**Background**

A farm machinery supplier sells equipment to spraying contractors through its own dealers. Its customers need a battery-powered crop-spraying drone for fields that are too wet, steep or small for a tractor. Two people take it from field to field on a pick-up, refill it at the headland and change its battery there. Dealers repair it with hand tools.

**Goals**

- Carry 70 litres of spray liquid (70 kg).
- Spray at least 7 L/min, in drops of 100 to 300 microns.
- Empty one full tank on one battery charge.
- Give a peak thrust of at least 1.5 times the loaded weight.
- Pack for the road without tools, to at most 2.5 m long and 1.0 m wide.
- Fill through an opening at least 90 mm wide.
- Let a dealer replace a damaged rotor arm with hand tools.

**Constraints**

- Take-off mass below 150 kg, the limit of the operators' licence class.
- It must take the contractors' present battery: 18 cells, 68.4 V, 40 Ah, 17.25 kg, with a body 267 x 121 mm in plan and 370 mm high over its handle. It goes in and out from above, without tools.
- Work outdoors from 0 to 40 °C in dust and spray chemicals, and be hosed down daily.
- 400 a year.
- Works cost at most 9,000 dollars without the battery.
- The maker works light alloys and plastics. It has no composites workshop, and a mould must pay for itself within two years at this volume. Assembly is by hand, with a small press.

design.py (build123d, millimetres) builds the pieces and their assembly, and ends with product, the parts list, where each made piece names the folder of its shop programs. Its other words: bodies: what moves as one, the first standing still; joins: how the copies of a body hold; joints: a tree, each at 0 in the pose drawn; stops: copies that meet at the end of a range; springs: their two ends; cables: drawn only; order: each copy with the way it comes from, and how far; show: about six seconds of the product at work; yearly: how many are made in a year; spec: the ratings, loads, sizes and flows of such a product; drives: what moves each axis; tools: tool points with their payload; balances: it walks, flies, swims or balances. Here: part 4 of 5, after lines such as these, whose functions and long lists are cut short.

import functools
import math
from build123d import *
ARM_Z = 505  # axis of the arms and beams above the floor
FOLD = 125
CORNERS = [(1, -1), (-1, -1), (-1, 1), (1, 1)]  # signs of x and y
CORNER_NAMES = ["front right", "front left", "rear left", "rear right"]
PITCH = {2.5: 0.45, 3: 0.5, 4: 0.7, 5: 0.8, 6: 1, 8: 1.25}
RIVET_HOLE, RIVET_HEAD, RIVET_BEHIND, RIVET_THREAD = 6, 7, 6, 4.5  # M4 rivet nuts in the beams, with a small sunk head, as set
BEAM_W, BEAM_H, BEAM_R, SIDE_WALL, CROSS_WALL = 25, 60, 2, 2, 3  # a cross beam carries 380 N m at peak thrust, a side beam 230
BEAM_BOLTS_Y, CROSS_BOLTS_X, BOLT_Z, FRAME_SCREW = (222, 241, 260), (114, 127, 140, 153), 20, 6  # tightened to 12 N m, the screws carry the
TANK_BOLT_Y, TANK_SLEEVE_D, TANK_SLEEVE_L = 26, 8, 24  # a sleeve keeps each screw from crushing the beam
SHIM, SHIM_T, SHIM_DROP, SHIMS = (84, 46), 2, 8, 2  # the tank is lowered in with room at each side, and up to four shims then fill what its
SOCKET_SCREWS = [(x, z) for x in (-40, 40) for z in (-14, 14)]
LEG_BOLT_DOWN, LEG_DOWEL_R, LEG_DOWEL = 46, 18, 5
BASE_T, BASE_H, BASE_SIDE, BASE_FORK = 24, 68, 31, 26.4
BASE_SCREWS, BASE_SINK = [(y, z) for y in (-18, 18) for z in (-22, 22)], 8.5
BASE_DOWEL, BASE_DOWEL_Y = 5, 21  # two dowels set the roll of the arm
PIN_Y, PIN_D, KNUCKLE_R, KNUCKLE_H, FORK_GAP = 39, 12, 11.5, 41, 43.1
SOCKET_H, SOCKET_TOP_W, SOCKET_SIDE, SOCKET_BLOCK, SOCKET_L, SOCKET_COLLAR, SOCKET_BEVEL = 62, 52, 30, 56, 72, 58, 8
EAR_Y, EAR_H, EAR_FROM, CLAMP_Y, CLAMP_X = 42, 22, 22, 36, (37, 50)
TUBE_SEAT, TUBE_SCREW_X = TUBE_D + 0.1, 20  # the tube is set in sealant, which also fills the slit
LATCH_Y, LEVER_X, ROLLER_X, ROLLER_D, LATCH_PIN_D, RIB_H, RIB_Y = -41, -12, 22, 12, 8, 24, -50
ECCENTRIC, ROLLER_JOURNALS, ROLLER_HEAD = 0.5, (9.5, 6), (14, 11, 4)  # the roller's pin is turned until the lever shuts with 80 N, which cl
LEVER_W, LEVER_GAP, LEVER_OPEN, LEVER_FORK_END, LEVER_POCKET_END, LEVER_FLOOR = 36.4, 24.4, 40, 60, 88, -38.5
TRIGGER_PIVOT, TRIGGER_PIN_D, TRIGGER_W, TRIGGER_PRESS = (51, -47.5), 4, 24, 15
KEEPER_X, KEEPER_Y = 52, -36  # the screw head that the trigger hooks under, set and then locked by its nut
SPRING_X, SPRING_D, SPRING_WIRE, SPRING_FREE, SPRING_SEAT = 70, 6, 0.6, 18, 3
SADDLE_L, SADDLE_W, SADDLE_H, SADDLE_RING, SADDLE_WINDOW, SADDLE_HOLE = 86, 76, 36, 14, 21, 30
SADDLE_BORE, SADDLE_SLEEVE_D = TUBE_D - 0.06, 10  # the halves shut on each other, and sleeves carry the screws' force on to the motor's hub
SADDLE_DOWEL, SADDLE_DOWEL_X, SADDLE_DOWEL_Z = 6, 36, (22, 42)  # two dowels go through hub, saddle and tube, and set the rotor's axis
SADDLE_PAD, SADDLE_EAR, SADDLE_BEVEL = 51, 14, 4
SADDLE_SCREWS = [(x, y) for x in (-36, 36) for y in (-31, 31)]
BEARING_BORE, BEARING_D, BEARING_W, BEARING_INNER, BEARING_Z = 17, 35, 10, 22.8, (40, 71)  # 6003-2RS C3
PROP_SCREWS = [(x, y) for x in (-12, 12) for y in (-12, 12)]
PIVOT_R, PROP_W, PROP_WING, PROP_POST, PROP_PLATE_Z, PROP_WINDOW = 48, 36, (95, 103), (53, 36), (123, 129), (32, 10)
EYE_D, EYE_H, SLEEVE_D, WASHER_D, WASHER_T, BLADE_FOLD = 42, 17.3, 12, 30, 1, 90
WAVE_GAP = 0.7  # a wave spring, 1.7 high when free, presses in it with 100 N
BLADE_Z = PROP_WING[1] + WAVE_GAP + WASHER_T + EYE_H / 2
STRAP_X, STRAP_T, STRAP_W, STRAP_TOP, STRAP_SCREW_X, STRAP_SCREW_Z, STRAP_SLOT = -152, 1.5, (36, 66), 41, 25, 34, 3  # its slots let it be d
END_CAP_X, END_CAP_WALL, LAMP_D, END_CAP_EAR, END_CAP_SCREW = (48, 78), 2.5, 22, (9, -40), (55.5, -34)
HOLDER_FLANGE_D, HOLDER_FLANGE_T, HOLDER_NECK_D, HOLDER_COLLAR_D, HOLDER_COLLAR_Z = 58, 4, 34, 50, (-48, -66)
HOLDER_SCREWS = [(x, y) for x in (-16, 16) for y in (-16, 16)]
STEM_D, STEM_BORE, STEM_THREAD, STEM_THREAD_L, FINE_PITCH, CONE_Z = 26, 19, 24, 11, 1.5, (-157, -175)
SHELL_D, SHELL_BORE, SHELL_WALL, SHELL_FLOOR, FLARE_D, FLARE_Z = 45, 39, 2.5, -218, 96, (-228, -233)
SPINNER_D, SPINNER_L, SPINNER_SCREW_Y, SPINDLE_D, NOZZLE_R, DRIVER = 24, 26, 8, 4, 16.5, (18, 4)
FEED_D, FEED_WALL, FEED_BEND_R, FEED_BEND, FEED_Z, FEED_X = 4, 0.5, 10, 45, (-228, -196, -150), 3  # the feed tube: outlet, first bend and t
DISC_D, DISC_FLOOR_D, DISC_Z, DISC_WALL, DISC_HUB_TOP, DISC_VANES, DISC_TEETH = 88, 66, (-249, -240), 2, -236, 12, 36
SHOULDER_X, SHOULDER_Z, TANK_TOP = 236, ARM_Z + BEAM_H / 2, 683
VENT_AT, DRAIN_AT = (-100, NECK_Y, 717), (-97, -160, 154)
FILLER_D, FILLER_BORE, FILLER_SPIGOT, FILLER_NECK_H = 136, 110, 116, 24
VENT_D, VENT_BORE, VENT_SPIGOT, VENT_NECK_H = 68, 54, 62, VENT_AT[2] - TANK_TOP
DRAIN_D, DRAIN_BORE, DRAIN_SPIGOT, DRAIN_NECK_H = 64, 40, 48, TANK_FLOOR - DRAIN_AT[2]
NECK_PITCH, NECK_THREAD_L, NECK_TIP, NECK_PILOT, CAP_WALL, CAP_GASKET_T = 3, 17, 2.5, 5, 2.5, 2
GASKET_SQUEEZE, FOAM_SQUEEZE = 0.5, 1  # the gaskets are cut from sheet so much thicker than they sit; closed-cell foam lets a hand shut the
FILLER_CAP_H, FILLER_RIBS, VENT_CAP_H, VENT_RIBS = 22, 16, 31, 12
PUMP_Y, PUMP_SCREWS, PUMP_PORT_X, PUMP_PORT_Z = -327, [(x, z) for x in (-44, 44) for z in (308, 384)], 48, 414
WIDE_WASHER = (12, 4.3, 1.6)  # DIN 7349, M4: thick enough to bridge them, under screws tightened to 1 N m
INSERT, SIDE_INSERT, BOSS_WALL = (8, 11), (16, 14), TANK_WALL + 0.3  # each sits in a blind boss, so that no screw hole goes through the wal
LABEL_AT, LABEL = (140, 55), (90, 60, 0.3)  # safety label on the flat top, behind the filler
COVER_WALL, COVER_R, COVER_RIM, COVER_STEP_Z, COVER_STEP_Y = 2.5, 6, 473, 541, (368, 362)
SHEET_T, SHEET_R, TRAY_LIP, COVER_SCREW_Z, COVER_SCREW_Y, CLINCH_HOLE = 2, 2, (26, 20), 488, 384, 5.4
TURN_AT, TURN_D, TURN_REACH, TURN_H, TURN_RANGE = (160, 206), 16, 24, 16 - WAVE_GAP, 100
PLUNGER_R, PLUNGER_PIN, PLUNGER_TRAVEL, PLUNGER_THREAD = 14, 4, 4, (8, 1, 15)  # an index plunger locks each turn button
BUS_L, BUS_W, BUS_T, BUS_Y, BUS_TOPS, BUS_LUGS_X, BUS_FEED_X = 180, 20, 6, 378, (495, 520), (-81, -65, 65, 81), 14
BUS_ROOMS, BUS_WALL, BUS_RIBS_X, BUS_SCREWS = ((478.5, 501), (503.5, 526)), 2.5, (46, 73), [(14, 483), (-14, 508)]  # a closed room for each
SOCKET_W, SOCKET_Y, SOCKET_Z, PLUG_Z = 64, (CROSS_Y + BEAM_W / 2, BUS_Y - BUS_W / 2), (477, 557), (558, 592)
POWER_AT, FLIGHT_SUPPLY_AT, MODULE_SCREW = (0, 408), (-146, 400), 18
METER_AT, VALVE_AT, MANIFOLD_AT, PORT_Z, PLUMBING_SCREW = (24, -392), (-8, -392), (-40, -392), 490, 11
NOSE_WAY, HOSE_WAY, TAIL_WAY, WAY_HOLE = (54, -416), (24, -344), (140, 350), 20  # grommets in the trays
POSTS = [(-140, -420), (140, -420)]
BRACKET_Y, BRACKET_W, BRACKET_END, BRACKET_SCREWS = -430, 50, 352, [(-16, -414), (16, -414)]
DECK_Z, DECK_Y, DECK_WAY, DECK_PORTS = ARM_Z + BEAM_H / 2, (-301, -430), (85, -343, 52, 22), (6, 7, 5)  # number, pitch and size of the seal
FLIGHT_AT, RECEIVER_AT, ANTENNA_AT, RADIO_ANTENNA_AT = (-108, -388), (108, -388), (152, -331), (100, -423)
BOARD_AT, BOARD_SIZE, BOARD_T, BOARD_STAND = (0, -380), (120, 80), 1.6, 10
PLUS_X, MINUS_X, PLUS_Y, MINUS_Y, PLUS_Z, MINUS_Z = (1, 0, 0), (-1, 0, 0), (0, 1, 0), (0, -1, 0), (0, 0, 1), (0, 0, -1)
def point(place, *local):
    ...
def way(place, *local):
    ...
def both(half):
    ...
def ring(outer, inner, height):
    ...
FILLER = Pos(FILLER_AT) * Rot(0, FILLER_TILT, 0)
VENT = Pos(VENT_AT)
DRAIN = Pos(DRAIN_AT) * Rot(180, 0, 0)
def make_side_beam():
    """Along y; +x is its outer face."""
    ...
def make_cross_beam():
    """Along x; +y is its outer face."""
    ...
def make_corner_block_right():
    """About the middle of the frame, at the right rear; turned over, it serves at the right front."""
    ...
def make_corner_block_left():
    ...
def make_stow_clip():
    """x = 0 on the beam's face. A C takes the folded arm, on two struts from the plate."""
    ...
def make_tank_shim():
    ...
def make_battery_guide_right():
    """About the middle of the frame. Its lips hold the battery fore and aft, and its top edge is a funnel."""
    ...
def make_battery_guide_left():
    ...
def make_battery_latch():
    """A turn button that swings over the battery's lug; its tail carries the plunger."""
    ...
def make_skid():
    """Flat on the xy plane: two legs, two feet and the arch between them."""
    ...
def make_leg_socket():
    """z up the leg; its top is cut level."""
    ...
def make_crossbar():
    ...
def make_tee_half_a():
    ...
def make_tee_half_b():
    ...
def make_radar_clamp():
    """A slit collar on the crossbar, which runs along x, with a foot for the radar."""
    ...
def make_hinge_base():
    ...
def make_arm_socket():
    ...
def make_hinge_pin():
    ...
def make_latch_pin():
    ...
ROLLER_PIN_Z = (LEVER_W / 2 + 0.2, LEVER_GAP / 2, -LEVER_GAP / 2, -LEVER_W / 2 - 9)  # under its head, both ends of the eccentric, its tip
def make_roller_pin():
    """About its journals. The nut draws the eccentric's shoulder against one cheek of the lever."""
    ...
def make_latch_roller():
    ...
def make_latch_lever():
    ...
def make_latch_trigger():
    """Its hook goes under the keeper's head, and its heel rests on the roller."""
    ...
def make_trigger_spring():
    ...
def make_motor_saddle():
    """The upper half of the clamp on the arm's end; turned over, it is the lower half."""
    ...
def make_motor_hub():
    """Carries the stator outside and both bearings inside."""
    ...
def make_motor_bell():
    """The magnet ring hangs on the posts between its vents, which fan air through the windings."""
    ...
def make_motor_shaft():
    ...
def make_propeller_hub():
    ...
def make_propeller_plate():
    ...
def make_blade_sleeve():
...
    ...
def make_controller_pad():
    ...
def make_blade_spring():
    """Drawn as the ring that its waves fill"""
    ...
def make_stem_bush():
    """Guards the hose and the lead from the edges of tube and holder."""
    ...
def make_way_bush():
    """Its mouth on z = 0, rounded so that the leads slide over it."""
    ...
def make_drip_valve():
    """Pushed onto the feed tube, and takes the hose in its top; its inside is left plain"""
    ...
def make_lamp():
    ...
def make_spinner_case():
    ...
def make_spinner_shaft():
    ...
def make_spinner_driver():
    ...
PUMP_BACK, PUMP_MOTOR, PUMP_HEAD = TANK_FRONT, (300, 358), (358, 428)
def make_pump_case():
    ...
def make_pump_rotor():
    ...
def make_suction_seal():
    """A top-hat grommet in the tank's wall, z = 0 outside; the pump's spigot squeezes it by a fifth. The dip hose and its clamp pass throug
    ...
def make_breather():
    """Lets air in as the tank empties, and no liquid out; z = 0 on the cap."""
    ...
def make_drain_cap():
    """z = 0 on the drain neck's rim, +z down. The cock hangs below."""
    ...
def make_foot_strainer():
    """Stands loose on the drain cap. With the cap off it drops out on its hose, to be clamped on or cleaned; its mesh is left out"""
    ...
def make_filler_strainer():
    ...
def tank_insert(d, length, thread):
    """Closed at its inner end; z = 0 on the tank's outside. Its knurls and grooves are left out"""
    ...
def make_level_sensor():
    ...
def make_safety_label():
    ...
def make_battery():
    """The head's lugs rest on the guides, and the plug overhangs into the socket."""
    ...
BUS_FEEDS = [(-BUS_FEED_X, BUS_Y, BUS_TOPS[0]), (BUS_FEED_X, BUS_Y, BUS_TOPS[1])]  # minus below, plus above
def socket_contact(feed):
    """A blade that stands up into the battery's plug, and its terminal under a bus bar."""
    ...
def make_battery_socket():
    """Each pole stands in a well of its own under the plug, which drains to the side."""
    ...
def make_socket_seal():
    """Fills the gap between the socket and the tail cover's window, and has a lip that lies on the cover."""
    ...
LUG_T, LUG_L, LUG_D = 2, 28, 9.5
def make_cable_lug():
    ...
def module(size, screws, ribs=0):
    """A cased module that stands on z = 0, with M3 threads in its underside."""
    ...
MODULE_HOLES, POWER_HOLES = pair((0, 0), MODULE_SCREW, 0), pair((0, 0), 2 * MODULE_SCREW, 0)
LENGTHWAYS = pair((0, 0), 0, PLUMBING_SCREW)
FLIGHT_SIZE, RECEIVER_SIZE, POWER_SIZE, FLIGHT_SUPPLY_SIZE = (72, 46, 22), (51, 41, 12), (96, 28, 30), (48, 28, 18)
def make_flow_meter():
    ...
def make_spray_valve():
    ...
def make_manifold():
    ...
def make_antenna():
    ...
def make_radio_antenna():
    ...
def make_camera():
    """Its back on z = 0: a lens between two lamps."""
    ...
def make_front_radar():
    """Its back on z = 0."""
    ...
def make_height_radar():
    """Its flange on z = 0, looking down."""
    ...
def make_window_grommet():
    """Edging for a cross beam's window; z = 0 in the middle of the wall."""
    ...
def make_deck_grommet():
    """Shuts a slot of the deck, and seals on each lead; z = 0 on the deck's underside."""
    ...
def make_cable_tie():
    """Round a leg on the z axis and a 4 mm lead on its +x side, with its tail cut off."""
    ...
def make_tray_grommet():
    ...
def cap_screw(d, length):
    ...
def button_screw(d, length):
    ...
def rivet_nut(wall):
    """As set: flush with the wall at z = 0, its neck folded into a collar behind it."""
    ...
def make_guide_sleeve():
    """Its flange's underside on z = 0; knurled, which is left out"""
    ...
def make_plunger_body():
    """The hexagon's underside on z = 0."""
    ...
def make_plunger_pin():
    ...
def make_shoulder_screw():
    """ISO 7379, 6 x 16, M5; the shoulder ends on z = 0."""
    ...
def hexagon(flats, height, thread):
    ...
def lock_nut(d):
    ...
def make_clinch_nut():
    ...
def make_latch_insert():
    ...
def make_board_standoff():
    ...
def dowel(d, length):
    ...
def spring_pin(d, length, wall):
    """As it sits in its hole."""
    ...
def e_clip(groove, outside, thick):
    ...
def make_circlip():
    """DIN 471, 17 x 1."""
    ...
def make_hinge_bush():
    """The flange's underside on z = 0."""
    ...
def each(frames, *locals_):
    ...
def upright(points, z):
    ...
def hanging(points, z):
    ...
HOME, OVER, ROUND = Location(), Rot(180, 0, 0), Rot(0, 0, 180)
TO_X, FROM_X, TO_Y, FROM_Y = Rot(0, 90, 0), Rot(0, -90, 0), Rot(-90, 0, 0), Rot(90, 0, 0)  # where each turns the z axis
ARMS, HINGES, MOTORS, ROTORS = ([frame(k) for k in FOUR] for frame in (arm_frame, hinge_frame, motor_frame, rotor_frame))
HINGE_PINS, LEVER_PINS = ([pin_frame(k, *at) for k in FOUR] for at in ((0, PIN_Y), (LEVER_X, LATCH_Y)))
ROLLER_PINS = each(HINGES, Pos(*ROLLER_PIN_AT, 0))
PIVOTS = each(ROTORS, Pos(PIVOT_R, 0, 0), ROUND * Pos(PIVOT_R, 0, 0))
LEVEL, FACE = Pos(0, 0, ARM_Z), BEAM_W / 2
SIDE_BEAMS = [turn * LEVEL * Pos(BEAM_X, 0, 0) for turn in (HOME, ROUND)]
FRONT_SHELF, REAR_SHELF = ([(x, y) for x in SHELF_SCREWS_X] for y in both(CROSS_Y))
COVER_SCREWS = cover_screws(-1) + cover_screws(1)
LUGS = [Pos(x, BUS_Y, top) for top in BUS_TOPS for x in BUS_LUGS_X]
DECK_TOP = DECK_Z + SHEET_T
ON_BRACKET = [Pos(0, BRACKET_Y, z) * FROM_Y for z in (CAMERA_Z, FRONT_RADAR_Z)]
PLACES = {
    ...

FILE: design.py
    "Base dowel": each(HINGES, *[Pos(-BASE_T - 8, y, 0) * TO_X for y in both(BASE_DOWEL_Y)]),
    "Base bush": each(HINGES, Pos(-0.3, 0, 0) * TO_X),
    "Base screw": each(HINGES, *[Pos(-BASE_SINK, y, z) * TO_X for y, z in BASE_SCREWS]),
    "Hinge pin": each(HINGE_PINS, Pos(0, 0, BASE_H / 2)),
    "Hinge pin clip": each(HINGE_PINS, Pos(0, 0, -BASE_H / 2 - 0.2) * OVER),
    "Latch lever": HINGES,
    "Latch pin": each(LEVER_PINS, Pos(0, 0, LEVER_W / 2)),
    "Latch pin clip": each(LEVER_PINS, Pos(0, 0, -LEVER_W / 2 - 0.2) * OVER),
    "Latch roller": each(HINGES, Pos(ROLLER_X, LATCH_Y, -RIB_H / 2)),
    "Roller pin": ROLLER_PINS,
    "Roller nut": each(ROLLER_PINS, Pos(0, 0, -LEVER_W / 2) * OVER),
    "Latch trigger": HINGES,
    "Trigger pin": each(HINGES, Pos(*TRIGGER_PIVOT, -18)),
    "Trigger spring": each(HINGES, Pos(SPRING_X, LEVER_FLOOR + SPRING_SEAT, 0) * FROM_Y),
    "Arm socket": HINGES,
    "Socket bush": each(HINGES, Pos(0.3, 0, 0) * FROM_X),
    "Hinge bush": each(HINGES, *[Pos(0, PIN_Y, 0) * turn * Pos(0, 0, KNUCKLE_H / 2) for turn in (HOME, OVER)]),
    "Keeper screw": each(HINGES, Pos(KEEPER_X, KEEPER_Y, 0) * FROM_Y),
    "Keeper nut": each(HINGES, Pos(KEEPER_X, -SOCKET_SIDE, 0) * FROM_Y),
    "Arm tube": ARMS,
    "Tube clamp screw": each(HINGES, *[Pos(x, CLAMP_Y, EAR_H / 2) for x in CLAMP_X]),
    "Tube screw": each(HINGES, *[turn * Pos(TUBE_SCREW_X, 0, SOCKET_H / 2) for turn in (HOME, OVER)]),
    "Motor saddle": each(MOTORS, HOME, OVER),
    "Saddle screw": each(MOTORS, *hanging(SADDLE_SCREWS, -SADDLE_EAR)),
    "Saddle sleeve": each(MOTORS, *upright(SADDLE_SCREWS, SADDLE_EAR)),
    "Saddle dowel": each(MOTORS, *upright(pair((0, 0), SADDLE_DOWEL_X, 0), SADDLE_DOWEL_Z[0])),
    "Motor hub": MOTORS,
    "Stator": MOTORS,
    "Bearing outer ring": each(MOTORS, *[Pos(0, 0, z) for z in BEARING_Z]),
    "Bearing inner ring": each(MOTORS, *[Pos(0, 0, z) for z in BEARING_Z]),
    "Motor bell": ROTORS,
    "Magnet ring": ROTORS,
    "Motor shaft": ROTORS,
    "Shaft circlip": each(ROTORS, Pos(0, 0, BEARING_Z[0] - 1)),
    "Propeller hub": ROTORS,
    "Propeller plate": each(ROTORS, Pos(0, 0, PROP_PLATE_Z[0])),
    "Propeller screw": each(ROTORS, *upright(PROP_SCREWS, PROP_PLATE_Z[1])),
    "Blade sleeve": each(PIVOTS, Pos(0, 0, PROP_WING[1])),
    "Blade spring": each(PIVOTS, Pos(0, 0, PROP_WING[1])),
    "Blade washer": each(PIVOTS, Pos(0, 0, PROP_WING[1] + WAVE_GAP), Pos(0, 0, PROP_PLATE_Z[0] - WASHER_T)),
    "Blade bolt": each(PIVOTS, Pos(0, 0, PROP_PLATE_Z[1])),
    **dict.fromkeys(("Blade anticlockwise", "Blade core anticlockwise"), each(PIVOTS[0:2] + PIVOTS[4:6], Pos(0, 0, BLADE_Z))),
    **dict.fromkeys(("Blade clockwise", "Blade core clockwise"), each(PIVOTS[2:4] + PIVOTS[6:8], Pos(0, 0, BLADE_Z))),
    "Controller pad": MOTORS,
    "Motor controller": MOTORS,
    "Controller strap": each(MOTORS, Pos(STRAP_X, 0, 0)),
    "Strap screw": each(MOTORS, *each(ESC_SCREWS, Pos(0, 0, STRAP_T))),
    "End cap": MOTORS,
    "End cap screw": each(MOTORS, Pos(END_CAP_SCREW[0], -END_CAP_EAR[0] / 2 + 0.05, END_CAP_SCREW[1]) * FROM_Y),
    "End cap nut": each(MOTORS, Pos(END_CAP_SCREW[0], END_CAP_EAR[0] / 2 - 0.05, END_CAP_SCREW[1]) * TO_Y),
    "Arm lamp": MOTORS,
    "Stem holder": MOTORS,
    "Stem bush": MOTORS,
    "Holder screw": each(MOTORS, *hanging(HOLDER_SCREWS, -SADDLE_H - HOLDER_FLANGE_T)),
    "Stem": each(MOTORS, Pos(0, 0, CONE_Z[0] + STEM_L / 2)),
    "Atomizer cone": MOTORS,
    "Atomizer gasket": each(MOTORS, Pos(0, 0, SHELL_TOP - GASKET_SQUEEZE)),
    "Atomizer housing": MOTORS,
    "Atomizer guard": MOTORS,
    "Tie screw": each(MOTORS, *hanging(TIE_SCREWS, GUARD_UNDER)),
    "Feed tube": MOTORS,
    "Drip valve": each(MOTORS, Pos(FEED_X, 0, 0)),
    "Atomizer motor": MOTORS,
    "Atomizer spindle": MOTORS,

    "Atomizer driver": each(MOTORS, Pos(0, 0, SHELL_FLOOR + SPINNER_L)),
    "Atomizer screw": each(MOTORS, *hanging(pair((0, 0), 0, SPINNER_SCREW_Y), SHELL_UNDER)),
    "Atomizer disc": MOTORS,
    "Disc nut": each(MOTORS, Pos(0, 0, DISC_NUT_Z) * OVER),
    "Tank": [HOME],
    "Filler neck": [FILLER],
    "Vent neck": [VENT],
    "Drain neck": [DRAIN],
    "Filler cap": [FILLER],
    "Filler gasket": [FILLER * Pos(0, 0, -FOAM_SQUEEZE)],
    "Filler strainer": [FILLER],
    "Vent cap": [VENT],
    "Vent gasket": [VENT * Pos(0, 0, -FOAM_SQUEEZE)],
    "Breather": [VENT * Pos(0, 0, CAP_GASKET_T + CAP_WALL)],
    "Drain cap": [DRAIN],
    "Foot strainer": [Pos(DRAIN_AT)],
    "Tank insert": FRONT_INSERTS + BACK_INSERTS,
    "Side insert": SIDE_INSERTS,
    "Tank sleeve": each(SIDE_BEAMS, *[Pos(SIDE_WALL - FACE, y, 0) * TO_X for y in both(TANK_BOLT_Y)]),
    "Tank screw": each(SIDE_BEAMS, *[Pos(SIDE_WALL - FACE + TANK_SLEEVE_L, y, 0) * TO_X for y in both(TANK_BOLT_Y)]),
    "Tank shim": each(SIDE_BEAMS, *[Pos(-FACE - SHIM_T * (n + 1), 0, -SHIM_DROP) * Location(Plane.YZ) for n in range(SHIMS)]),
    "Suction seal": [SUCTION],
    "Pump": [HOME],
    "Pump rotor": [Pos(0, PUMP_Y, PUMP_MOTOR[0] + 2)],
    "Level sensor": [HOME],
    "Safety label": [Pos(*LABEL_AT, TANK_TOP)],
    "Pump washer": each(FRONT_INSERTS[:4], Pos(0, 0, 4)),
    "Pump screw": each(FRONT_INSERTS[:4], Pos(0, 0, 4 + WIDE_WASHER[2])),
    "Level sensor washer": each(BACK_INSERTS, Pos(0, 0, 4)),
    "Level sensor screw": each(BACK_INSERTS, Pos(0, 0, 4 + WIDE_WASHER[2])),
    "Battery": [HOME],
    "Battery socket": [HOME],
    "Minus contact": [HOME],
    "Plus contact": [HOME],
    "Socket screw": [Pos(x, SOCKET_Y[0] + 3, ARM_Z + z) * TO_Y for x, z in SOCKET_SCREWS],
    "Socket seal": [HOME],
    "Bus bar": [Pos(0, BUS_Y, top - BUS_T) * turn for top, turn in zip(BUS_TOPS, (ROUND, HOME))],
    "Bus screw": [Pos(feed) for feed in BUS_FEEDS],
    "Cable lug": LUGS,
    "Lug screw": each(LUGS, Pos(0, 0, LUG_T)),
    "Bus housing": [HOME],
    "Housing screw": [Pos(x, BUS_BACK + BUS_WALL, z) * TO_Y for x, z in BUS_SCREWS],
    "Nose tray": [Pos(0, 0, COVER_RIM)],
    "Tail tray": [Pos(0, 0, COVER_RIM)],
    "Tray screw": hanging(FRONT_SHELF + REAR_SHELF, COVER_RIM),
    "Tray grommet": upright([NOSE_WAY, HOSE_WAY, TAIL_WAY], COVER_RIM),
    "Clinch nut": each(COVER_SCREWS, OVER * Pos(0, 0, COVER_WALL + SHEET_T)) + upright(BRACKET_SCREWS, TRAY_TOP),
    "Power module": upright([POWER_AT], TRAY_TOP),
    "Flight supply": upright([FLIGHT_SUPPLY_AT], TRAY_TOP),
    "Flow meter": upright([METER_AT], TRAY_TOP),
    "Spray valve": upright([VALVE_AT], TRAY_TOP),
    "Manifold": upright([MANIFOLD_AT], TRAY_TOP),
    "Power module screw": hanging(SUPPLY_SCREWS, COVER_RIM),
    "Plumbing screw": hanging(PLUMBING_SCREWS, COVER_RIM),
    "Sensor bracket": [HOME],
    "Bracket screw": hanging(BRACKET_SCREWS, COVER_RIM - BRACKET_T),
    "Camera": ON_BRACKET[:1],
    "Front radar": ON_BRACKET[1:],
    "Sensor screw": each(ON_BRACKET, *hanging(MODULE_HOLES, -BRACKET_T)),
    "Deck post": upright(POSTS, TRAY_TOP),
    "Post screw": hanging(POSTS, COVER_RIM) + upright(POSTS, DECK_TOP),
    "Deck": [Pos(0, 0, DECK_Z)],
    "Deck grommet": upright([(x, DECK_WAY[1]) for x in both(DECK_WAY[0])], DECK_Z),
    "Deck screw": upright(FRONT_SHELF, DECK_TOP),
    "Flight controller": upright([FLIGHT_AT], DECK_TOP),
    "Radio link": upright([RECEIVER_AT], DECK_TOP),
    "Antenna": upright(ANTENNAS, DECK_TOP),
    "Radio antenna": upright(RADIO_ANTENNAS, DECK_TOP),
    "Module screw": hanging(DECK_SCREWS, DECK_Z),
    "Board standoff": upright(BOARD_POSTS, DECK_Z),
    "Hub board": upright([BOARD_AT], DECK_Z + BOARD_STAND),
    "Board screw": upright(BOARD_POSTS, DECK_Z + BOARD_STAND + BOARD_T),
    "Nose cover": [HOME],
    "Tail cover": [HOME],
    "Cover screw": COVER_SCREWS,
}


def placed(piece, name):
    return [place * piece for place in PLACES[name]]


if __name__ == "__main__":
    assembly = Compound(children=[
        *placed(make_side_beam(), "Side beam"),  # Side beam
        *placed(make_cross_beam(), "Cross beam"),  # Cross beam
        *placed(make_corner_block_right(), "Corner block right"),  # Corner block right
        *placed(make_corner_block_left(), "Corner block left"),  # Corner block left
        *placed(button_screw(FRAME_SCREW, 12), "Side beam screw"),  # Side beam screw
        *placed(button_screw(FRAME_SCREW, 12), "Cross beam screw"),  # Cross beam screw
        *placed(make_window_grommet(), "Window grommet"),  # Window grommet
        *placed(rivet_nut(CROSS_WALL), "Cross rivet nut"),  # Cross rivet nut
        *placed(rivet_nut(SIDE_WALL), "Rivet nut"),  # Rivet nut
        *placed(make_stow_clip(), "Stow clip"),  # Stow clip
        *placed(button_screw(4, 12), "Clip screw"),  # Clip screw
        *placed(make_battery_guide_right(), "Battery guide right"),  # Battery guide right
        *placed(make_battery_guide_left(), "Battery guide left"),  # Battery guide left
        *placed(make_guide_sleeve(), "Guide sleeve"),  # Guide sleeve
        *placed(cap_screw(FRAME_SCREW, 20), "Guide screw"),  # Guide screw
        *placed(make_latch_insert(), "Latch insert"),  # Latch insert
        *placed(make_battery_latch(), "Battery latch"),  # Battery latch
        *placed(ring(12, 6.4, 0.5), "Latch washer"),  # Latch washer
        *placed(make_shoulder_screw(), "Latch screw"),  # Latch screw
        *placed(make_plunger_body(), "Plunger"),  # Plunger
        *placed(make_plunger_pin(), "Plunger pin"),  # Plunger pin
        *placed(make_skid(), "Skid"),  # Skid
        *placed(make_leg_socket(), "Leg socket"),  # Leg socket
        *placed(dowel(LEG_DOWEL, 14), "Leg dowel"),  # Leg dowel
        *placed(cap_screw(8, 80), "Leg screw"),  # Leg screw
        *placed(button_screw(5, 45), "Leg bolt"),  # Leg bolt
        *placed(lock_nut(5), "Leg nut"),  # Leg nut
        *placed(make_crossbar(), "Crossbar"),  # Crossbar
        *placed(make_tee_half_a(), "Tee half A"),  # Tee half A
        *placed(make_tee_half_b(), "Tee half B"),  # Tee half B
        *placed(cap_screw(4, 14), "Tee screw"),  # Tee screw
        *placed(lock_nut(4), "Tee nut"),  # Tee nut
        *placed(button_screw(5, 45), "Tee bolt"),  # Tee bolt
        *placed(lock_nut(5), "Tee bolt nut"),  # Tee bolt nut
        *placed(button_screw(4, 35), "Crossbar bolt"),  # Crossbar bolt
        *placed(lock_nut(4), "Crossbar nut"),  # Crossbar nut
        *placed(make_radar_clamp(), "Radar clamp"),  # Radar clamp
        *placed(cap_screw(3, 18), "Radar clamp screw"),  # Radar clamp screw
        *placed(lock_nut(3), "Radar clamp nut"),  # Radar clamp nut
        *placed(make_height_radar(), "Height radar"),  # Height radar
        *placed(cap_screw(3, 10), "Radar screw"),  # Radar screw
        *placed(make_cable_tie(), "Cable tie"),  # Cable tie
        *placed(make_hinge_base(), "Hinge base"),  # Hinge base
        *placed(dowel(BASE_DOWEL, 14), "Base dowel"),  # Base dowel
        *placed(make_way_bush(), "Base bush"),  # Base bush
        *placed(cap_screw(8, 30), "Base screw"),  # Base screw
        *placed(make_hinge_pin(), "Hinge pin"),  # Hinge pin
        *placed(e_clip(9, 18.5, 1.1), "Hinge pin clip"),  # Hinge pin clip
        *placed(make_latch_lever(), "Latch lever"),  # Latch lever
        *placed(make_latch_pin(), "Latch pin"),  # Latch pin
        *placed(e_clip(6, 12, 0.7), "Latch pin clip"),  # Latch pin clip
        *placed(make_latch_roller(), "Latch roller"),  # Latch roller
        *placed(make_roller_pin(), "Roller pin"),  # Roller pin
        *placed(lock_nut(6), "Roller nut"),  # Roller nut
        *placed(make_latch_trigger(), "Latch trigger"),  # Latch trigger
        *placed(spring_pin(TRIGGER_PIN_D, 36, 0.8), "Trigger pin"),  # Trigger pin
        *placed(make_trigger_spring(), "Trigger spring"),  # Trigger spring
        *placed(make_arm_socket(), "Arm socket"),  # Arm socket
        *placed(make_way_bush(), "Socket bush"),  # Socket bush
        *placed(make_hinge_bush(), "Hinge bush"),  # Hinge bush
        *placed(button_screw(4, 10), "Keeper screw"),  # Keeper screw
        *placed(hexagon(7, 2, 4), "Keeper nut"),  # Keeper nut
        *placed(make_arm_tube(), "Arm tube"),  # Arm tube
        *placed(cap_screw(5, 20), "Tube clamp screw"),  # Tube clamp screw
        *placed(cap_screw(5, 10), "Tube screw"),  # Tube screw
        *placed(make_motor_saddle(), "Motor saddle"),  # Motor saddle
        *placed(cap_screw(6, 60), "Saddle screw"),  # Saddle screw
        *placed(ring(SADDLE_SLEEVE_D, 6.2, SADDLE_H - SADDLE_EAR), "Saddle sleeve"),  # Saddle sleeve
        *placed(dowel(SADDLE_DOWEL, SADDLE_DOWEL_Z[1] - SADDLE_DOWEL_Z[0]), "Saddle dowel"),  # Saddle dowel
        *placed(make_motor_hub(), "Motor hub"),  # Motor hub
        *placed(make_stator(), "Stator"),  # Stator
        *placed(make_bearing_outer(), "Bearing outer ring"),  # Bearing outer ring
        *placed(make_bearing_inner(), "Bearing inner ring"),  # Bearing inner ring
        *placed(make_motor_bell(), "Motor bell"),  # Motor bell
        *placed(make_magnet_ring(), "Magnet ring"),  # Magnet ring
        *placed(make_motor_shaft(), "Motor shaft"),  # Motor shaft
        *placed(make_circlip(), "Shaft circlip"),  # Shaft circlip
        *placed(make_propeller_hub(), "Propeller hub"),  # Propeller hub
        *placed(make_propeller_plate(), "Propeller plate"),  # Propeller plate
        *placed(cap_screw(5, 45), "Propeller screw"),  # Propeller screw
        *placed(make_blade_sleeve(), "Blade sleeve"),  # Blade sleeve
        *placed(make_blade_spring(), "Blade spring"),  # Blade spring
        *placed(make_blade_washer(), "Blade washer"),  # Blade washer
        *placed(button_screw(8, 35), "Blade bolt"),  # Blade bolt
        *placed(make_blade_anticlockwise(), "Blade anticlockwise"),  # Blade anticlockwise
        *placed(make_blade_clockwise(), "Blade clockwise"),  # Blade clockwise
        *placed(make_blade_core_anticlockwise(), "Blade core anticlockwise"),  # Blade core anticlockwise
        *placed(make_blade_core_clockwise(), "Blade core clockwise"),  # Blade core clockwise
        *placed(make_controller_pad(), "Controller pad"),  # Controller pad
        *placed(make_controller(), "Motor controller"),  # Motor controller
        *placed(make_controller_strap(), "Controller strap"),  # Controller strap
        *placed(button_screw(4, 8), "Strap screw"),  # Strap screw
        *placed(make_end_cap(), "End cap"),  # End cap
        *placed(cap_screw(3, 14), "End cap screw"),  # End cap screw
        *placed(lock_nut(3), "End cap nut"),  # End cap nut
        *placed(make_lamp(), "Arm lamp"),  # Arm lamp
        *placed(make_stem_holder(), "Stem holder"),  # Stem holder
        *placed(make_stem_bush(), "Stem bush"),  # Stem bush
        *placed(cap_screw(4, 16), "Holder screw"),  # Holder screw
        *placed(make_stem(), "Stem"),  # Stem
        *placed(make_atomizer_cone(), "Atomizer cone"),  # Atomizer cone
        *placed(make_atomizer_gasket(), "Atomizer gasket"),  # Atomizer gasket
        *placed(make_atomizer_housing(), "Atomizer housing"),  # Atomizer housing
        *placed(make_atomizer_guard(), "Atomizer guard"),  # Atomizer guard
        *placed(cap_screw(3, 50), "Tie screw"),  # Tie screw
        *placed(make_feed_tube(), "Feed tube"),  # Feed tube
        *placed(make_drip_valve(), "Drip valve"),  # Drip valve
        *placed(make_spinner_case(), "Atomizer motor"),  # Atomizer motor
        *placed(make_spinner_shaft(), "Atomizer spindle"),  # Atomizer spindle
        *placed(make_spinner_driver(), "Atomizer driver"),  # Atomizer driver
        *placed(cap_screw(2.5, 6), "Atomizer screw"),  # Atomizer screw
        *placed(make_atomizer_disc(), "Atomizer disc"),  # Atomizer disc
        *placed(lock_nut(4), "Disc nut"),  # Disc nut
        *placed(make_tank(), "Tank"),  # Tank
        *placed(make_filler_neck(), "Filler neck"),  # Filler neck
        *placed(make_drain_neck(), "Drain neck"),  # Drain neck
        *placed(make_vent_neck(), "Vent neck"),  # Vent neck
        *placed(make_filler_cap(), "Filler cap"),  # Filler cap
        *placed(make_filler_gasket(), "Filler gasket"),  # Filler gasket
        *placed(make_filler_strainer(), "Filler strainer"),  # Filler strainer
        *placed(make_vent_cap(), "Vent cap"),  # Vent cap
        *placed(make_vent_gasket(), "Vent gasket"),  # Vent gasket
        *placed(make_breather(), "Breather"),  # Breather
        *placed(make_drain_cap(), "Drain cap"),  # Drain cap
        *placed(make_foot_strainer(), "Foot strainer"),  # Foot strainer
        *placed(tank_insert(*INSERT, 4), "Tank insert"),  # Tank insert
        *placed(tank_insert(*SIDE_INSERT, 6), "Side insert"),  # Side insert
        *placed(ring(TANK_SLEEVE_D, 6.2, TANK_SLEEVE_L), "Tank sleeve"),  # Tank sleeve
        *placed(button_screw(6, 40), "Tank screw"),  # Tank screw
        *placed(make_tank_shim(), "Tank shim"),  # Tank shim
        *placed(make_suction_seal(), "Suction seal"),  # Suction seal
        *placed(make_pump_case(), "Pump"),  # Pump
        *placed(make_pump_rotor(), "Pump rotor"),  # Pump rotor
        *placed(make_level_sensor(), "Level sensor"),  # Level sensor
        *placed(make_safety_label(), "Safety label"),  # Safety label
        *placed(ring(*WIDE_WASHER), "Pump washer"),  # Pump washer
        *placed(cap_screw(4, 12), "Pump screw"),  # Pump screw
        *placed(ring(*WIDE_WASHER), "Level sensor washer"),  # Level sensor washer
        *placed(button_screw(4, 12), "Level sensor screw"),  # Level sensor screw
        *placed(make_battery(), "Battery"),  # Battery
        *placed(make_battery_socket(), "Battery socket"),  # Battery socket
        *placed(socket_contact(BUS_FEEDS[0]), "Minus contact"),  # Minus contact
        *placed(socket_contact(BUS_FEEDS[1]), "Plus contact"),  # Plus contact
        *placed(button_screw(4, 12), "Socket screw"),  # Socket screw
        *placed(make_socket_seal(), "Socket seal"),  # Socket seal
        *placed(make_bus_bar(), "Bus bar"),  # Bus bar
        *placed(button_screw(8, 16), "Bus screw"),  # Bus screw
        *placed(make_cable_lug(), "Cable lug"),  # Cable lug
        *placed(button_screw(5, 8), "Lug screw"),  # Lug screw
        *placed(make_bus_housing(), "Bus housing"),  # Bus housing
        *placed(button_screw(3, 30), "Housing screw"),  # Housing screw
        *placed(make_nose_tray(), "Nose tray"),  # Nose tray
        *placed(make_tail_tray(), "Tail tray"),  # Tail tray
        *placed(button_screw(4, 12), "Tray screw"),  # Tray screw
        *placed(make_tray_grommet(), "Tray grommet"),  # Tray grommet
        *placed(make_clinch_nut(), "Clinch nut"),  # Clinch nut
        *placed(module(POWER_SIZE, POWER_HOLES, 8), "Power module"),  # Power module
        *placed(module(FLIGHT_SUPPLY_SIZE, MODULE_HOLES), "Flight supply"),  # Flight supply
        *placed(make_flow_meter(), "Flow meter"),  # Flow meter
        *placed(make_spray_valve(), "Spray valve"),  # Spray valve
        *placed(make_manifold(), "Manifold"),  # Manifold
        *placed(button_screw(3, 6), "Power module screw"),  # Power module screw
        *placed(button_screw(3, 6), "Plumbing screw"),  # Plumbing screw
        *placed(make_sensor_bracket(), "Sensor bracket"),  # Sensor bracket
        *placed(button_screw(4, 10), "Bracket screw"),  # Bracket screw
        *placed(make_camera(), "Camera"),  # Camera
        *placed(make_front_radar(), "Front radar"),  # Front radar
        *placed(button_screw(3, 8), "Sensor screw"),  # Sensor screw
        *placed(hexagon(7, DECK_Z - TRAY_TOP, 4), "Deck post"),  # Deck post
        *placed(button_screw(4, 8), "Post screw"),  # Post screw
        *placed(make_deck(), "Deck"),  # Deck
        *placed(make_deck_grommet(), "Deck grommet"),  # Deck grommet
        *placed(button_screw(4, 12), "Deck screw"),  # Deck screw
        *placed(module(FLIGHT_SIZE, MODULE_HOLES), "Flight controller"),  # Flight controller
        *placed(module(RECEIVER_SIZE, MODULE_HOLES), "Radio link"),  # Radio link
        *placed(make_antenna(), "Antenna"),  # Antenna
        *placed(make_radio_antenna(), "Radio antenna"),  # Radio antenna
        *placed(button_screw(3, 6), "Module screw"),  # Module screw
        *placed(make_board_standoff(), "Board standoff"),  # Board standoff
        *placed(make_hub_board(), "Hub board"),  # Hub board
        *placed(button_screw(3, 6), "Board screw"),  # Board screw
        *placed(make_nose_cover(), "Nose cover"),  # Nose cover
        *placed(make_tail_cover(), "Tail cover"),  # Tail cover
        *placed(button_screw(4, 8), "Cover screw"),  # Cover screw
    ])


# ================================================================ The product
AL, STRONG_AL, SHEET_AL, PIN_STEEL, NYLON = "aluminium 6061-T6", "aluminium 7075-T6", "aluminium 5052-H32", "stainless steel 420", "PA6-GF30"
ANODISED, PLASTIC, WHITE, ORANGE = "#232325 anodised aluminium", "#202022 plastic", "#efece6 plastic", "#f08a14 plastic"
MOTOR_KIT = "frameless outrunner motor 123 x 25, 45 rpm/V, 68 V 5000 W"
SPINNER = "sealed brushless motor 24 x 26, 24 V 60 W, 8000 rpm"
SOCKET = "battery socket 100 V 400 A (800 A for 10 s), with anti-spark contact, a 10 A and a 2 A fused tap"
PUMP = "diaphragm pump 8 L/min with a 4 bar bypass, brushless motor 24 V 80 W and driver"
THICK_WASHER = "thick washer DIN 7349 M4, 12 x 1.6, black zinc-nickel"
PLUNGER = "spring-loaded index plunger M8 x 1, pin 4, travel 4, stainless"


def xyz(vector):
    return [round(value, 5) for value in Vector(vector)]


def thread(d, start, end, pitch=None, male=False):
    return {"male": male, "d": d, "pitch": pitch or PITCH[d], "from": xyz(start), "to": xyz(end)}


def tapped_at(places, d, depth):
    return [thread(d, place.position, point(place, 0, 0, -depth)) for place in places]


def neck_thread(d):
    return thread(d, (0, 0, -NECK_PILOT), (0, 0, -NECK_THREAD_L), NECK_PITCH, True)


def cap_thread(d, height):
    return thread(d, (0, 0, CAP_GASKET_T + CAP_WALL - height), (0, 0, -NECK_TIP), NECK_PITCH)


def made(folder, material, finish=ANODISED, threads=None):
    return {"folder": folder, "material": material, "finish": finish} | ({"threads": threads} if threads else {})


def standard(name):
    # Screws are class 10.9 in black zinc-nickel, and go into metal with thread locker where they have no lock nut
    return {"bought": name, "finish": "blackened steel"}


def unit(name, grams, material="PA6", finish=PLASTIC, threads=None):
    return {"bought": name, "grams": grams, "material": material, "finish": finish} | ({"threads": threads} if threads else {})


def cased(name, grams, screws):
    return unit(name, grams, threads=tapped_at(hanging(screws, 0), 3, 6))


def contact(feed, grams):
    return unit(SOCKET, grams, "copper", "tin", tapped_at([Pos(feed) * Pos(0, 0, -BUS_T)], 8, 10))


def rivet_nut_for(wall, grams):
    end = -wall - RIVET_BEHIND
    return unit(f"blind rivet nut M4, reduced head, for a {wall} mm wall, steel", grams, "zinc steel", "zinc steel", [thread(4, (0, 0, end + RIVET_THREAD), (0, 0, end))]) | {"set": True}


def rubber(name, grams):
    return unit(name, grams, "rubber EPDM", "black rubber")


PIECES = {
    "Side beam": made("side_beam", AL),
    "Cross beam": made("cross_beam", AL),
    "Corner block right": made("corner_block_right", AL),
    "Corner block left": made("corner_block_left", AL),
    "Side beam screw": standard("ISO7380 M6x12"),
    "Cross beam screw": standard("ISO7380 M6x12"),
    "Window grommet": rubber("edge grommet for a 52 x 40 window in 3 mm sheet, EPDM", 2),
    "Cross rivet nut": rivet_nut_for(CROSS_WALL, 1.2),
    "Rivet nut": rivet_nut_for(SIDE_WALL, 1.1),
    "Stow clip": made("stow_clip", "TPU", PLASTIC),
    "Clip screw": standard("ISO7380 M4x12"),
    "Battery guide right": made("battery_guide_right", "acetal (POM)", PLASTIC),
    "Battery guide left": made("battery_guide_left", "acetal (POM)", PLASTIC),
    "Guide sleeve": unit("knurled flanged compression limiter for M6, 9 x 8, flange 12 x 1", 2.6, "stainless steel", "stainless steel"),
    "Guide screw": standard("ISO4762 M6x20"),
    "Latch insert": {"bought": "INSERT M5x10"},
    "Battery latch": made("battery_latch", AL, threads=[thread(PLUNGER_THREAD[0], (PLUNGER_R, 0, TURN_H), (PLUNGER_R, 0, 0), PLUNGER_THREAD[1])]),
    "Latch washer": standard("DIN137 M6"),
    "Latch screw": unit("shoulder screw 6 x 16, M5, ISO 7379, 12.9", 7.3, "steel", "blackened steel", [thread(5, (0, 0, -2.4), (0, 0, -9.5), male=True)]),
    "Plunger": unit(PLUNGER, 6, "stainless steel", "stainless steel", [thread(PLUNGER_THREAD[0], (0, 0, 0), (0, 0, -PLUNGER_THREAD[2]), PLUNGER_THREAD[1], True)]),
    "Plunger pin": unit(PLUNGER, 6, "stainless steel"),
    "Skid": made("skid", AL),
    "Leg socket": made("leg_socket", AL),
    "Leg dowel": standard("ISO2338 5x14"),
    "Leg screw": standard("ISO4762 M8x80"),
    "Leg bolt": standard("ISO7380 M5x45"),
    "Leg nut": standard("ISO7040 M5"),
    "Crossbar": made("crossbar", AL),
    "Tee half A": made("tee_half_a", NYLON, PLASTIC),
    "Tee half B": made("tee_half_b", NYLON, PLASTIC),
    "Tee screw": standard("ISO4762 M4x14"),
    "Tee nut": standard("ISO10511 M4"),
    "Tee bolt": standard("ISO7380 M5x45"),
    "Tee bolt nut": standard("ISO7040 M5"),
    "Crossbar bolt": standard("ISO7380 M4x35"),
    "Crossbar nut": standard("ISO10511 M4"),
    "Radar clamp": made("radar_clamp", AL),
    "Radar clamp screw": standard("ISO4762 M3x18"),
    "Radar clamp nut": standard("ISO10511 M3"),
    "Height radar": unit("terrain-following radar 24 GHz, CAN, 24 V 3 W", 120),
    "Radar screw": standard("ISO4762 M3x10"),
    "Cable tie": unit("cable tie 3.6 x 140, weatherproof PA66", 0.6) | {"flexible": True},
    "Hinge base": made("hinge_base", STRONG_AL),
    "Base dowel": standard("ISO2338 5x14"),
    "Base bush": rubber("push-in cable bush 27 x 12, for a 32 mm hole, EPDM", 3),
    "Base screw": standard("ISO4762 M8x30"),
    "Hinge pin": made("hinge_pin", PIN_STEEL, "stainless steel"),
    "Hinge pin clip": standard("DIN6799 9"),
    "Latch lever": made("latch_lever", STRONG_AL),
    "Latch pin": made("latch_pin", PIN_STEEL, "stainless steel"),
    "Latch pin clip": standard("DIN6799 6"),
    "Latch roller": made("latch_roller", PIN_STEEL, "stainless steel"),
    "Roller pin": made("roller_pin", PIN_STEEL, "stainless steel", [thread(ROLLER_JOURNALS[1], (0, 0, 2 - LEVER_W / 2), (0, 0, ROLLER_PIN_Z[3]), male=True)]),
    "Roller nut": standard("ISO7040 M6"),
    "Latch trigger": made("latch_trigger", AL),
    "Trigger pin": unit("slotted spring pin ISO 8752 4 x 36", 2.1, "spring steel", "blackened steel"),
    "Trigger spring": made("trigger_spring", "stainless steel 304", "stainless steel"),
    "Arm socket": made("arm_socket", STRONG_AL),
    "Socket bush": rubber("push-in cable bush 27 x 12, for a 32 mm hole, EPDM", 3),
    "Hinge bush": unit("flanged composite bush 12 x 14 x 12, flange 20", 4.9, "steel", "bronze"),
    "Keeper screw": standard("ISO7380 M4x10"),
    "Keeper nut": standard("ISO4035 M4"),
    "Arm tube": unit("carbon fibre tube 50 x 46 with an outer glass ply, cut, drilled and ground to 50 h9 by its maker", 400, "carbon fibre", "#2b2b2d plastic"),
    "Tube clamp screw": standard("ISO4762 M5x20"),
    "Tube screw": standard("ISO4762 M5x10"),
    "Motor saddle": made("motor_saddle", AL),
    "Saddle screw": standard("ISO4762 M6x60"),
    "Saddle sleeve": unit("spacer sleeve 10 x 6.2 x 22", 8.3, "stainless steel", "stainless steel"),
    "Saddle dowel": standard("ISO2338 6x20"),
    "Motor hub": made("motor_hub", AL),
    "Stator": unit(MOTOR_KIT, 1250, "steel", "#33281f paint"),
    "Bearing outer ring": {"bought": "BEARING 6003"},
    "Bearing inner ring": {"bought": "BEARING 6003"},
    "Motor bell": made("motor_bell", STRONG_AL),
    "Magnet ring": unit(MOTOR_KIT, 510, "steel", "blackened steel"),
    "Motor shaft": made("motor_shaft", PIN_STEEL, "stainless steel"),
    "Shaft circlip": unit("shaft circlip DIN 471 17 x 1, groove 16.2 x 1.1", 0.8, "spring steel", "blackened steel") | {"flexible": True},
    "Propeller hub": made("propeller_hub", STRONG_AL),
    "Propeller plate": made("propeller_plate", STRONG_AL),
    "Propeller screw": standard("ISO4762 M5x45"),
    "Blade sleeve": made("blade_sleeve", "stainless steel 303", "stainless steel"),
    "Blade spring": unit("wave spring 13 x 24 x 0.25, three waves, free height 1.7, 100 N at 0.7, stainless", 0.6, "stainless steel 304", "stainless steel"),
    "Blade washer": made("blade_washer", "acetal (POM)", PLASTIC),
    "Blade bolt": standard("ISO7380 M8x35"),
    "Blade anticlockwise": made("blade_anticlockwise", NYLON, "#2e2e30 plastic"),
    "Blade clockwise": made("blade_clockwise", NYLON, "#2e2e30 plastic"),
    "Blade core anticlockwise": made("blade_core_anticlockwise", NYLON, "#2e2e30 plastic"),
    "Blade core clockwise": made("blade_core_clockwise", NYLON, "#2e2e30 plastic"),
    "Controller pad": unit("self-adhesive closed-cell EPDM foam pad 3 mm", 2, "foam", "black rubber"),
    "Motor controller": unit("potted brushless motor controller 81 V 200 A, with 24 V outputs for atomizer and lamp", 650, "aluminium", ANODISED, tapped_at(ESC_SCREWS, 4, 9)),
    "Controller strap": made("controller_strap", SHEET_AL),
    "Strap screw": standard("ISO7380 M4x8"),
    "End cap": made("end_cap", NYLON, PLASTIC),
    "End cap screw": standard("ISO4762 M3x14"),
    "End cap nut": standard("ISO10511 M3"),
    "Arm lamp": unit("LED position lamp 24 V 1 W, potted, for a 22 mm hole", 10, "PC", "#55585c plastic"),
    "Stem holder": made("stem_holder", AL, threads=[thread(STEM_THREAD, (0, 0, HOLDER_COLLAR_Z[1]), (0, 0, HOLDER_COLLAR_Z[1] + STEM_THREAD_L + 1), FINE_PITCH)]),
    "Stem bush": rubber("rubber cable sleeve 21 x 32, for a 25 mm hole, EPDM", 6),
    "Holder screw": standard("ISO4762 M4x16"),
    "Stem": made("stem", AL, threads=[thread(STEM_THREAD, (0, 0, s * (STEM_L / 2 + 3)), (0, 0, s * (STEM_L / 2 + STEM_THREAD_L)), FINE_PITCH, True) for s in (1, -1)]),
    "Atomizer cone": made("atomizer_cone", "acetal (POM)", PLASTIC, [thread(STEM_THREAD, (0, 0, CONE_Z[0]), (0, 0, CONE_Z[0] - STEM_THREAD_L), FINE_PITCH)]),
    "Atomizer gasket": made("atomizer_gasket", "silicone", "#c9b81e plastic"),
    "Atomizer housing": made("atomizer_housing", AL),
    "Atomizer guard": made("atomizer_guard", NYLON, PLASTIC),
    "Tie screw": standard("ISO4762 M3x50"),
    "Feed tube": made("feed_tube", "stainless steel 316", "stainless steel"),
    "Drip valve": unit("in-line anti-drip check valve, opens at 0.7 bar, push-in 6 and 4 mm, FKM seals", 5, "PP"),
    "Atomizer motor": unit(SPINNER, 45, "aluminium", ANODISED, [thread(2.5, (0, y, SHELL_FLOOR), (0, y, SHELL_FLOOR + 5)) for y in both(SPINNER_SCREW_Y)]),
    "Atomizer spindle": unit(SPINNER, 10, "stainless steel", "stainless steel", [thread(SPINDLE_D, (0, 0, DISC_NUT_Z + 1), (0, 0, DISC_Z[0] + 0.5), male=True)]),
    "Atomizer driver": unit("potted round brushless driver 24 V 5 A", 4),
    "Atomizer screw": standard("ISO4762 M2.5x6"),
    "Atomizer disc": made("atomizer_disc", NYLON, PLASTIC),
    "Disc nut": standard("ISO10511 M4"),
    "Tank": made("tank", "HDPE", WHITE),
    "Filler neck": made("filler_neck", "HDPE", WHITE, [neck_thread(FILLER_D)]),

    "Drain neck": made("drain_neck", "HDPE", WHITE, [neck_thread(DRAIN_D)]),
    "Vent neck": made("vent_neck", "HDPE", WHITE, [neck_thread(VENT_D)]),
    "Filler cap": made("filler_cap", "PP", PLASTIC, [cap_thread(FILLER_D, FILLER_CAP_H)]),
    "Filler gasket": made("filler_gasket", "foam", "black rubber"),
    "Filler strainer": unit("tank strainer basket 110 mm, 50 mesh", 40, "PP", "white plastic"),
    "Vent cap": made("vent_cap", "PP", PLASTIC, [cap_thread(VENT_D, VENT_CAP_H)]),
    "Vent gasket": made("vent_gasket", "foam", "black rubber"),
    "Breather": rubber("push-in duckbill valve for an 8 mm hole, EPDM", 0.5),
    "Drain cap": unit("tank outlet cap M64 x 3 with seal and drain cock", 55, "PP", PLASTIC, [thread(DRAIN_D, (0, 0, 0), (0, 0, -NECK_THREAD_L), NECK_PITCH)]),
    "Foot strainer": unit("foot strainer 36 x 36, 50 mesh, with a barb for a 10 mm hose", 15, "PP"),
    "Tank insert": unit("knurled closed-end heat-set insert M4, 8 x 11", 3.4, "stainless steel", "stainless steel", [thread(4, (0, 0, 0), (0, 0, 1.5 - INSERT[1]))]),
    "Side insert": unit("knurled closed-end heat-set insert M6, 16 x 14", 19, "stainless steel", "stainless steel", [thread(6, (0, 0, 0), (0, 0, 1.5 - SIDE_INSERT[1]))]),
    "Tank sleeve": unit("spacer sleeve 8 x 6.2 x 24", 3.8, "stainless steel", "stainless steel"),
    "Tank screw": standard("ISO7380 M6x40"),
    "Tank shim": made("tank_shim", SHEET_AL),
    "Suction seal": rubber("top-hat tank grommet 22 x 28, EPDM", 3.5),
    "Pump": unit(PUMP, 650),
    "Pump rotor": unit(PUMP, 150, "steel", "blackened steel"),
    "Level sensor": unit("capacitive level sensor strip 230 mm, 24 V, CAN", 30),
    "Safety label": unit("polyethylene label 90 x 60, printed: switch the battery off at its own switch before filling the tank or changing the battery", 1.5, "HDPE", "#f2c811 plastic"),
    "Pump washer": unit(THICK_WASHER, 1.24, "mild steel", "blackened steel"),
    "Pump screw": standard("ISO4762 M4x12"),
    "Level sensor washer": unit(THICK_WASHER, 1.24, "mild steel", "blackened steel"),
    "Level sensor screw": standard("ISO7380 M4x12"),
    "Battery": unit("lithium battery 18S 68.4 V 40 Ah, with protection board, fuse, thermistors and switch", 17250, "PC", "#2c2c2e plastic"),
    "Battery socket": unit(SOCKET, 190, threads=tapped_at([Pos(x, SOCKET_Y[1], z) * TO_Y for x, z in BUS_SCREWS], 3, 9)),
    "Minus contact": contact(BUS_FEEDS[0], 80),
    "Plus contact": contact(BUS_FEEDS[1], 70),
    "Socket screw": standard("ISO7380 M4x12"),
    "Socket seal": rubber("panel seal of the battery socket, EPDM", 5),
    "Bus bar": made("bus_bar", "copper", "tin"),
    "Bus screw": standard("ISO7380 M8x16"),
    "Cable lug": unit("copper tube cable lug 16 mm2, M5, with glue-lined heat-shrink on its barrel", 8, "copper", "tin"),
    "Lug screw": standard("ISO7380 M5x8"),
    "Bus housing": made("bus_housing", "PA6-GF30 V0", PLASTIC),
    "Housing screw": standard("ISO7380 M3x30"),
    "Nose tray": made("nose_tray", SHEET_AL),
    "Tail tray": made("tail_tray", SHEET_AL),
    "Tray screw": standard("ISO7380 M4x12"),
    "Tray grommet": rubber("rubber grommet for a 20 mm hole in 2 mm sheet, EPDM", 1),
    "Clinch nut": {"bought": "CLINCH M4"},
    "Power module": cased("potted power module, 81 V in, three 24 V outputs limited to 6, 4 and 0.5 A", 150, POWER_HOLES),
    "Flight supply": cased("potted converter, 81 V in, 12 V 2 A out, current-limited", 45, MODULE_HOLES),
    "Flow meter": cased("turbine flow meter 1 to 10 L/min, 5 V, with a 10 mm push-in inlet and a plug-in outlet", 40, LENGTHWAYS),
    "Spray valve": cased("solenoid shut-off valve 24 V 5 W, 10 bar, with plug-in spigots on O-rings", 110, LENGTHWAYS),
    "Manifold": cased("manifold with a plug-in inlet and four 6 mm push-in outlets, each with a balancing orifice", 35, LENGTHWAYS),
    "Power module screw": standard("ISO7380 M3x6"),
    "Plumbing screw": standard("ISO7380 M3x6"),
    "Sensor bracket": made("sensor_bracket", SHEET_AL),
    "Bracket screw": standard("ISO7380 M4x10"),
    "Camera": cased("pilot camera with two lamps, 24 V 12 W", 110, MODULE_HOLES),
    "Front radar": cased("obstacle radar 77 GHz, CAN, 24 V 3 W", 130, MODULE_HOLES),
    "Sensor screw": standard("ISO7380 M3x8"),
    "Deck post": unit("brass hexagon pillar 7 x 60, tapped M4 at both ends", 20, "brass", "brass", [thread(4, (0, 0, 0), (0, 0, 10)), thread(4, (0, 0, 60), (0, 0, 50))]),
    "Post screw": standard("ISO7380 M4x8"),
    "Deck": made("deck", SHEET_AL),
    "Deck grommet": rubber("membrane grommet with six ports, for a 52 x 22 slot in 2 mm sheet, EPDM", 5),
    "Deck screw": standard("ISO7380 M4x12"),
    "Flight controller": cased("sealed flight controller with three damped inertial units, two barometers and satellite receiver, 3 W, from 12 V or a 5 V back-up", 110, MODULE_HOLES),
    "Radio link": cased("sealed two-way control, data and video radio 2.4 GHz, 12 V 6 W", 45, MODULE_HOLES),
    "Antenna": cased("helical satellite antenna", 25, [(0, 0)]),
    "Radio antenna": cased("stub antenna 2.4 GHz", 5, [(0, 0)]),
    "Module screw": standard("ISO7380 M3x6"),
    "Board standoff": {"bought": "STANDOFF M3x10"},
    "Hub board": made("hub_board", "FR4", "green plastic"),
    "Board screw": standard("ISO7380 M3x6"),
    "Nose cover": made("nose_cover", "ASA", ORANGE),
    "Tail cover": made("tail_cover", "ASA", ORANGE),
    "Cover screw": standard("ISO7380 M4x8"),
}


def copies(name, part=0, parts=1):
    """The copies of a piece, or one of so many equal shares of them."""
    count = len(PLACES[name]) // parts
    return [f"{name}-{part * count + n + 1}" for n in range(count)]


def at_corner(k, *names):
    return [copy for name in names for copy in copies(name, k, 4)]


def place_of(copy):
    name, number = copy.rsplit("-", 1)
    return PLACES[name][int(number) - 1]


def blades(k):
    """Each blade of a rotor, with its core."""
    hand = "clockwise" if k % 2 else "anticlockwise"
    return list(zip(copies(f"Blade {hand}", k // 2, 2), copies(f"Blade core {hand}", k // 2, 2)))


# ---- Bodies, joints and joins
BODIES = {"frame": ["Side beam-1"]}
JOINTS, JOINS, STOPS, SPRINGS, DRIVES = [], [], [], [], []
BLOCK_AT = ["Corner block right-1", "Corner block left-1", "Corner block left-2", "Corner block right-2"]
STOWED_IN = ["Stow clip-2", "Stow clip-3", "Stow clip-4", "Stow clip-1"]


def parked(k):
    """Before an arm folds, it is unlatched and the blades on its side are laid together. The rear arm goes first, under the front one, which is swung a little."""
    (sx, sy), side = CORNERS[k], CORNER_NAMES[k].split()[1]
    pose = {f"rear {side} arm": FOLD - 6} if sy < 0 else {f"front {side} arm": 30, f"front {side} lever": 15}
    pose |= {f"{CORNER_NAMES[k]} trigger": TRIGGER_PRESS, f"{CORNER_NAMES[k]} lever": LEVER_OPEN}
    for end, turn in (("front", -170), ("rear", 173 if sy < 0 else -82)):
        pose |= {f"{end} {side} {body}": angle for body, angle in (("blade 1", sx * BLADE_FOLD), ("blade 2", -sx * BLADE_FOLD), ("rotor", sx * turn))}
    return pose


def joint(name, on, members, place, kind="hinge", axis=PLUS_Z, **words):
    BODIES[name] = members
    JOINTS.append({"name": name, "type": kind, "on": on, "moves": name, "at": xyz(place.position), "axis": xyz(way(place, *axis)), **words})


def join(firsts, seconds, how):
    JOINS.extend([a, b, how] for a in firsts for b in seconds)
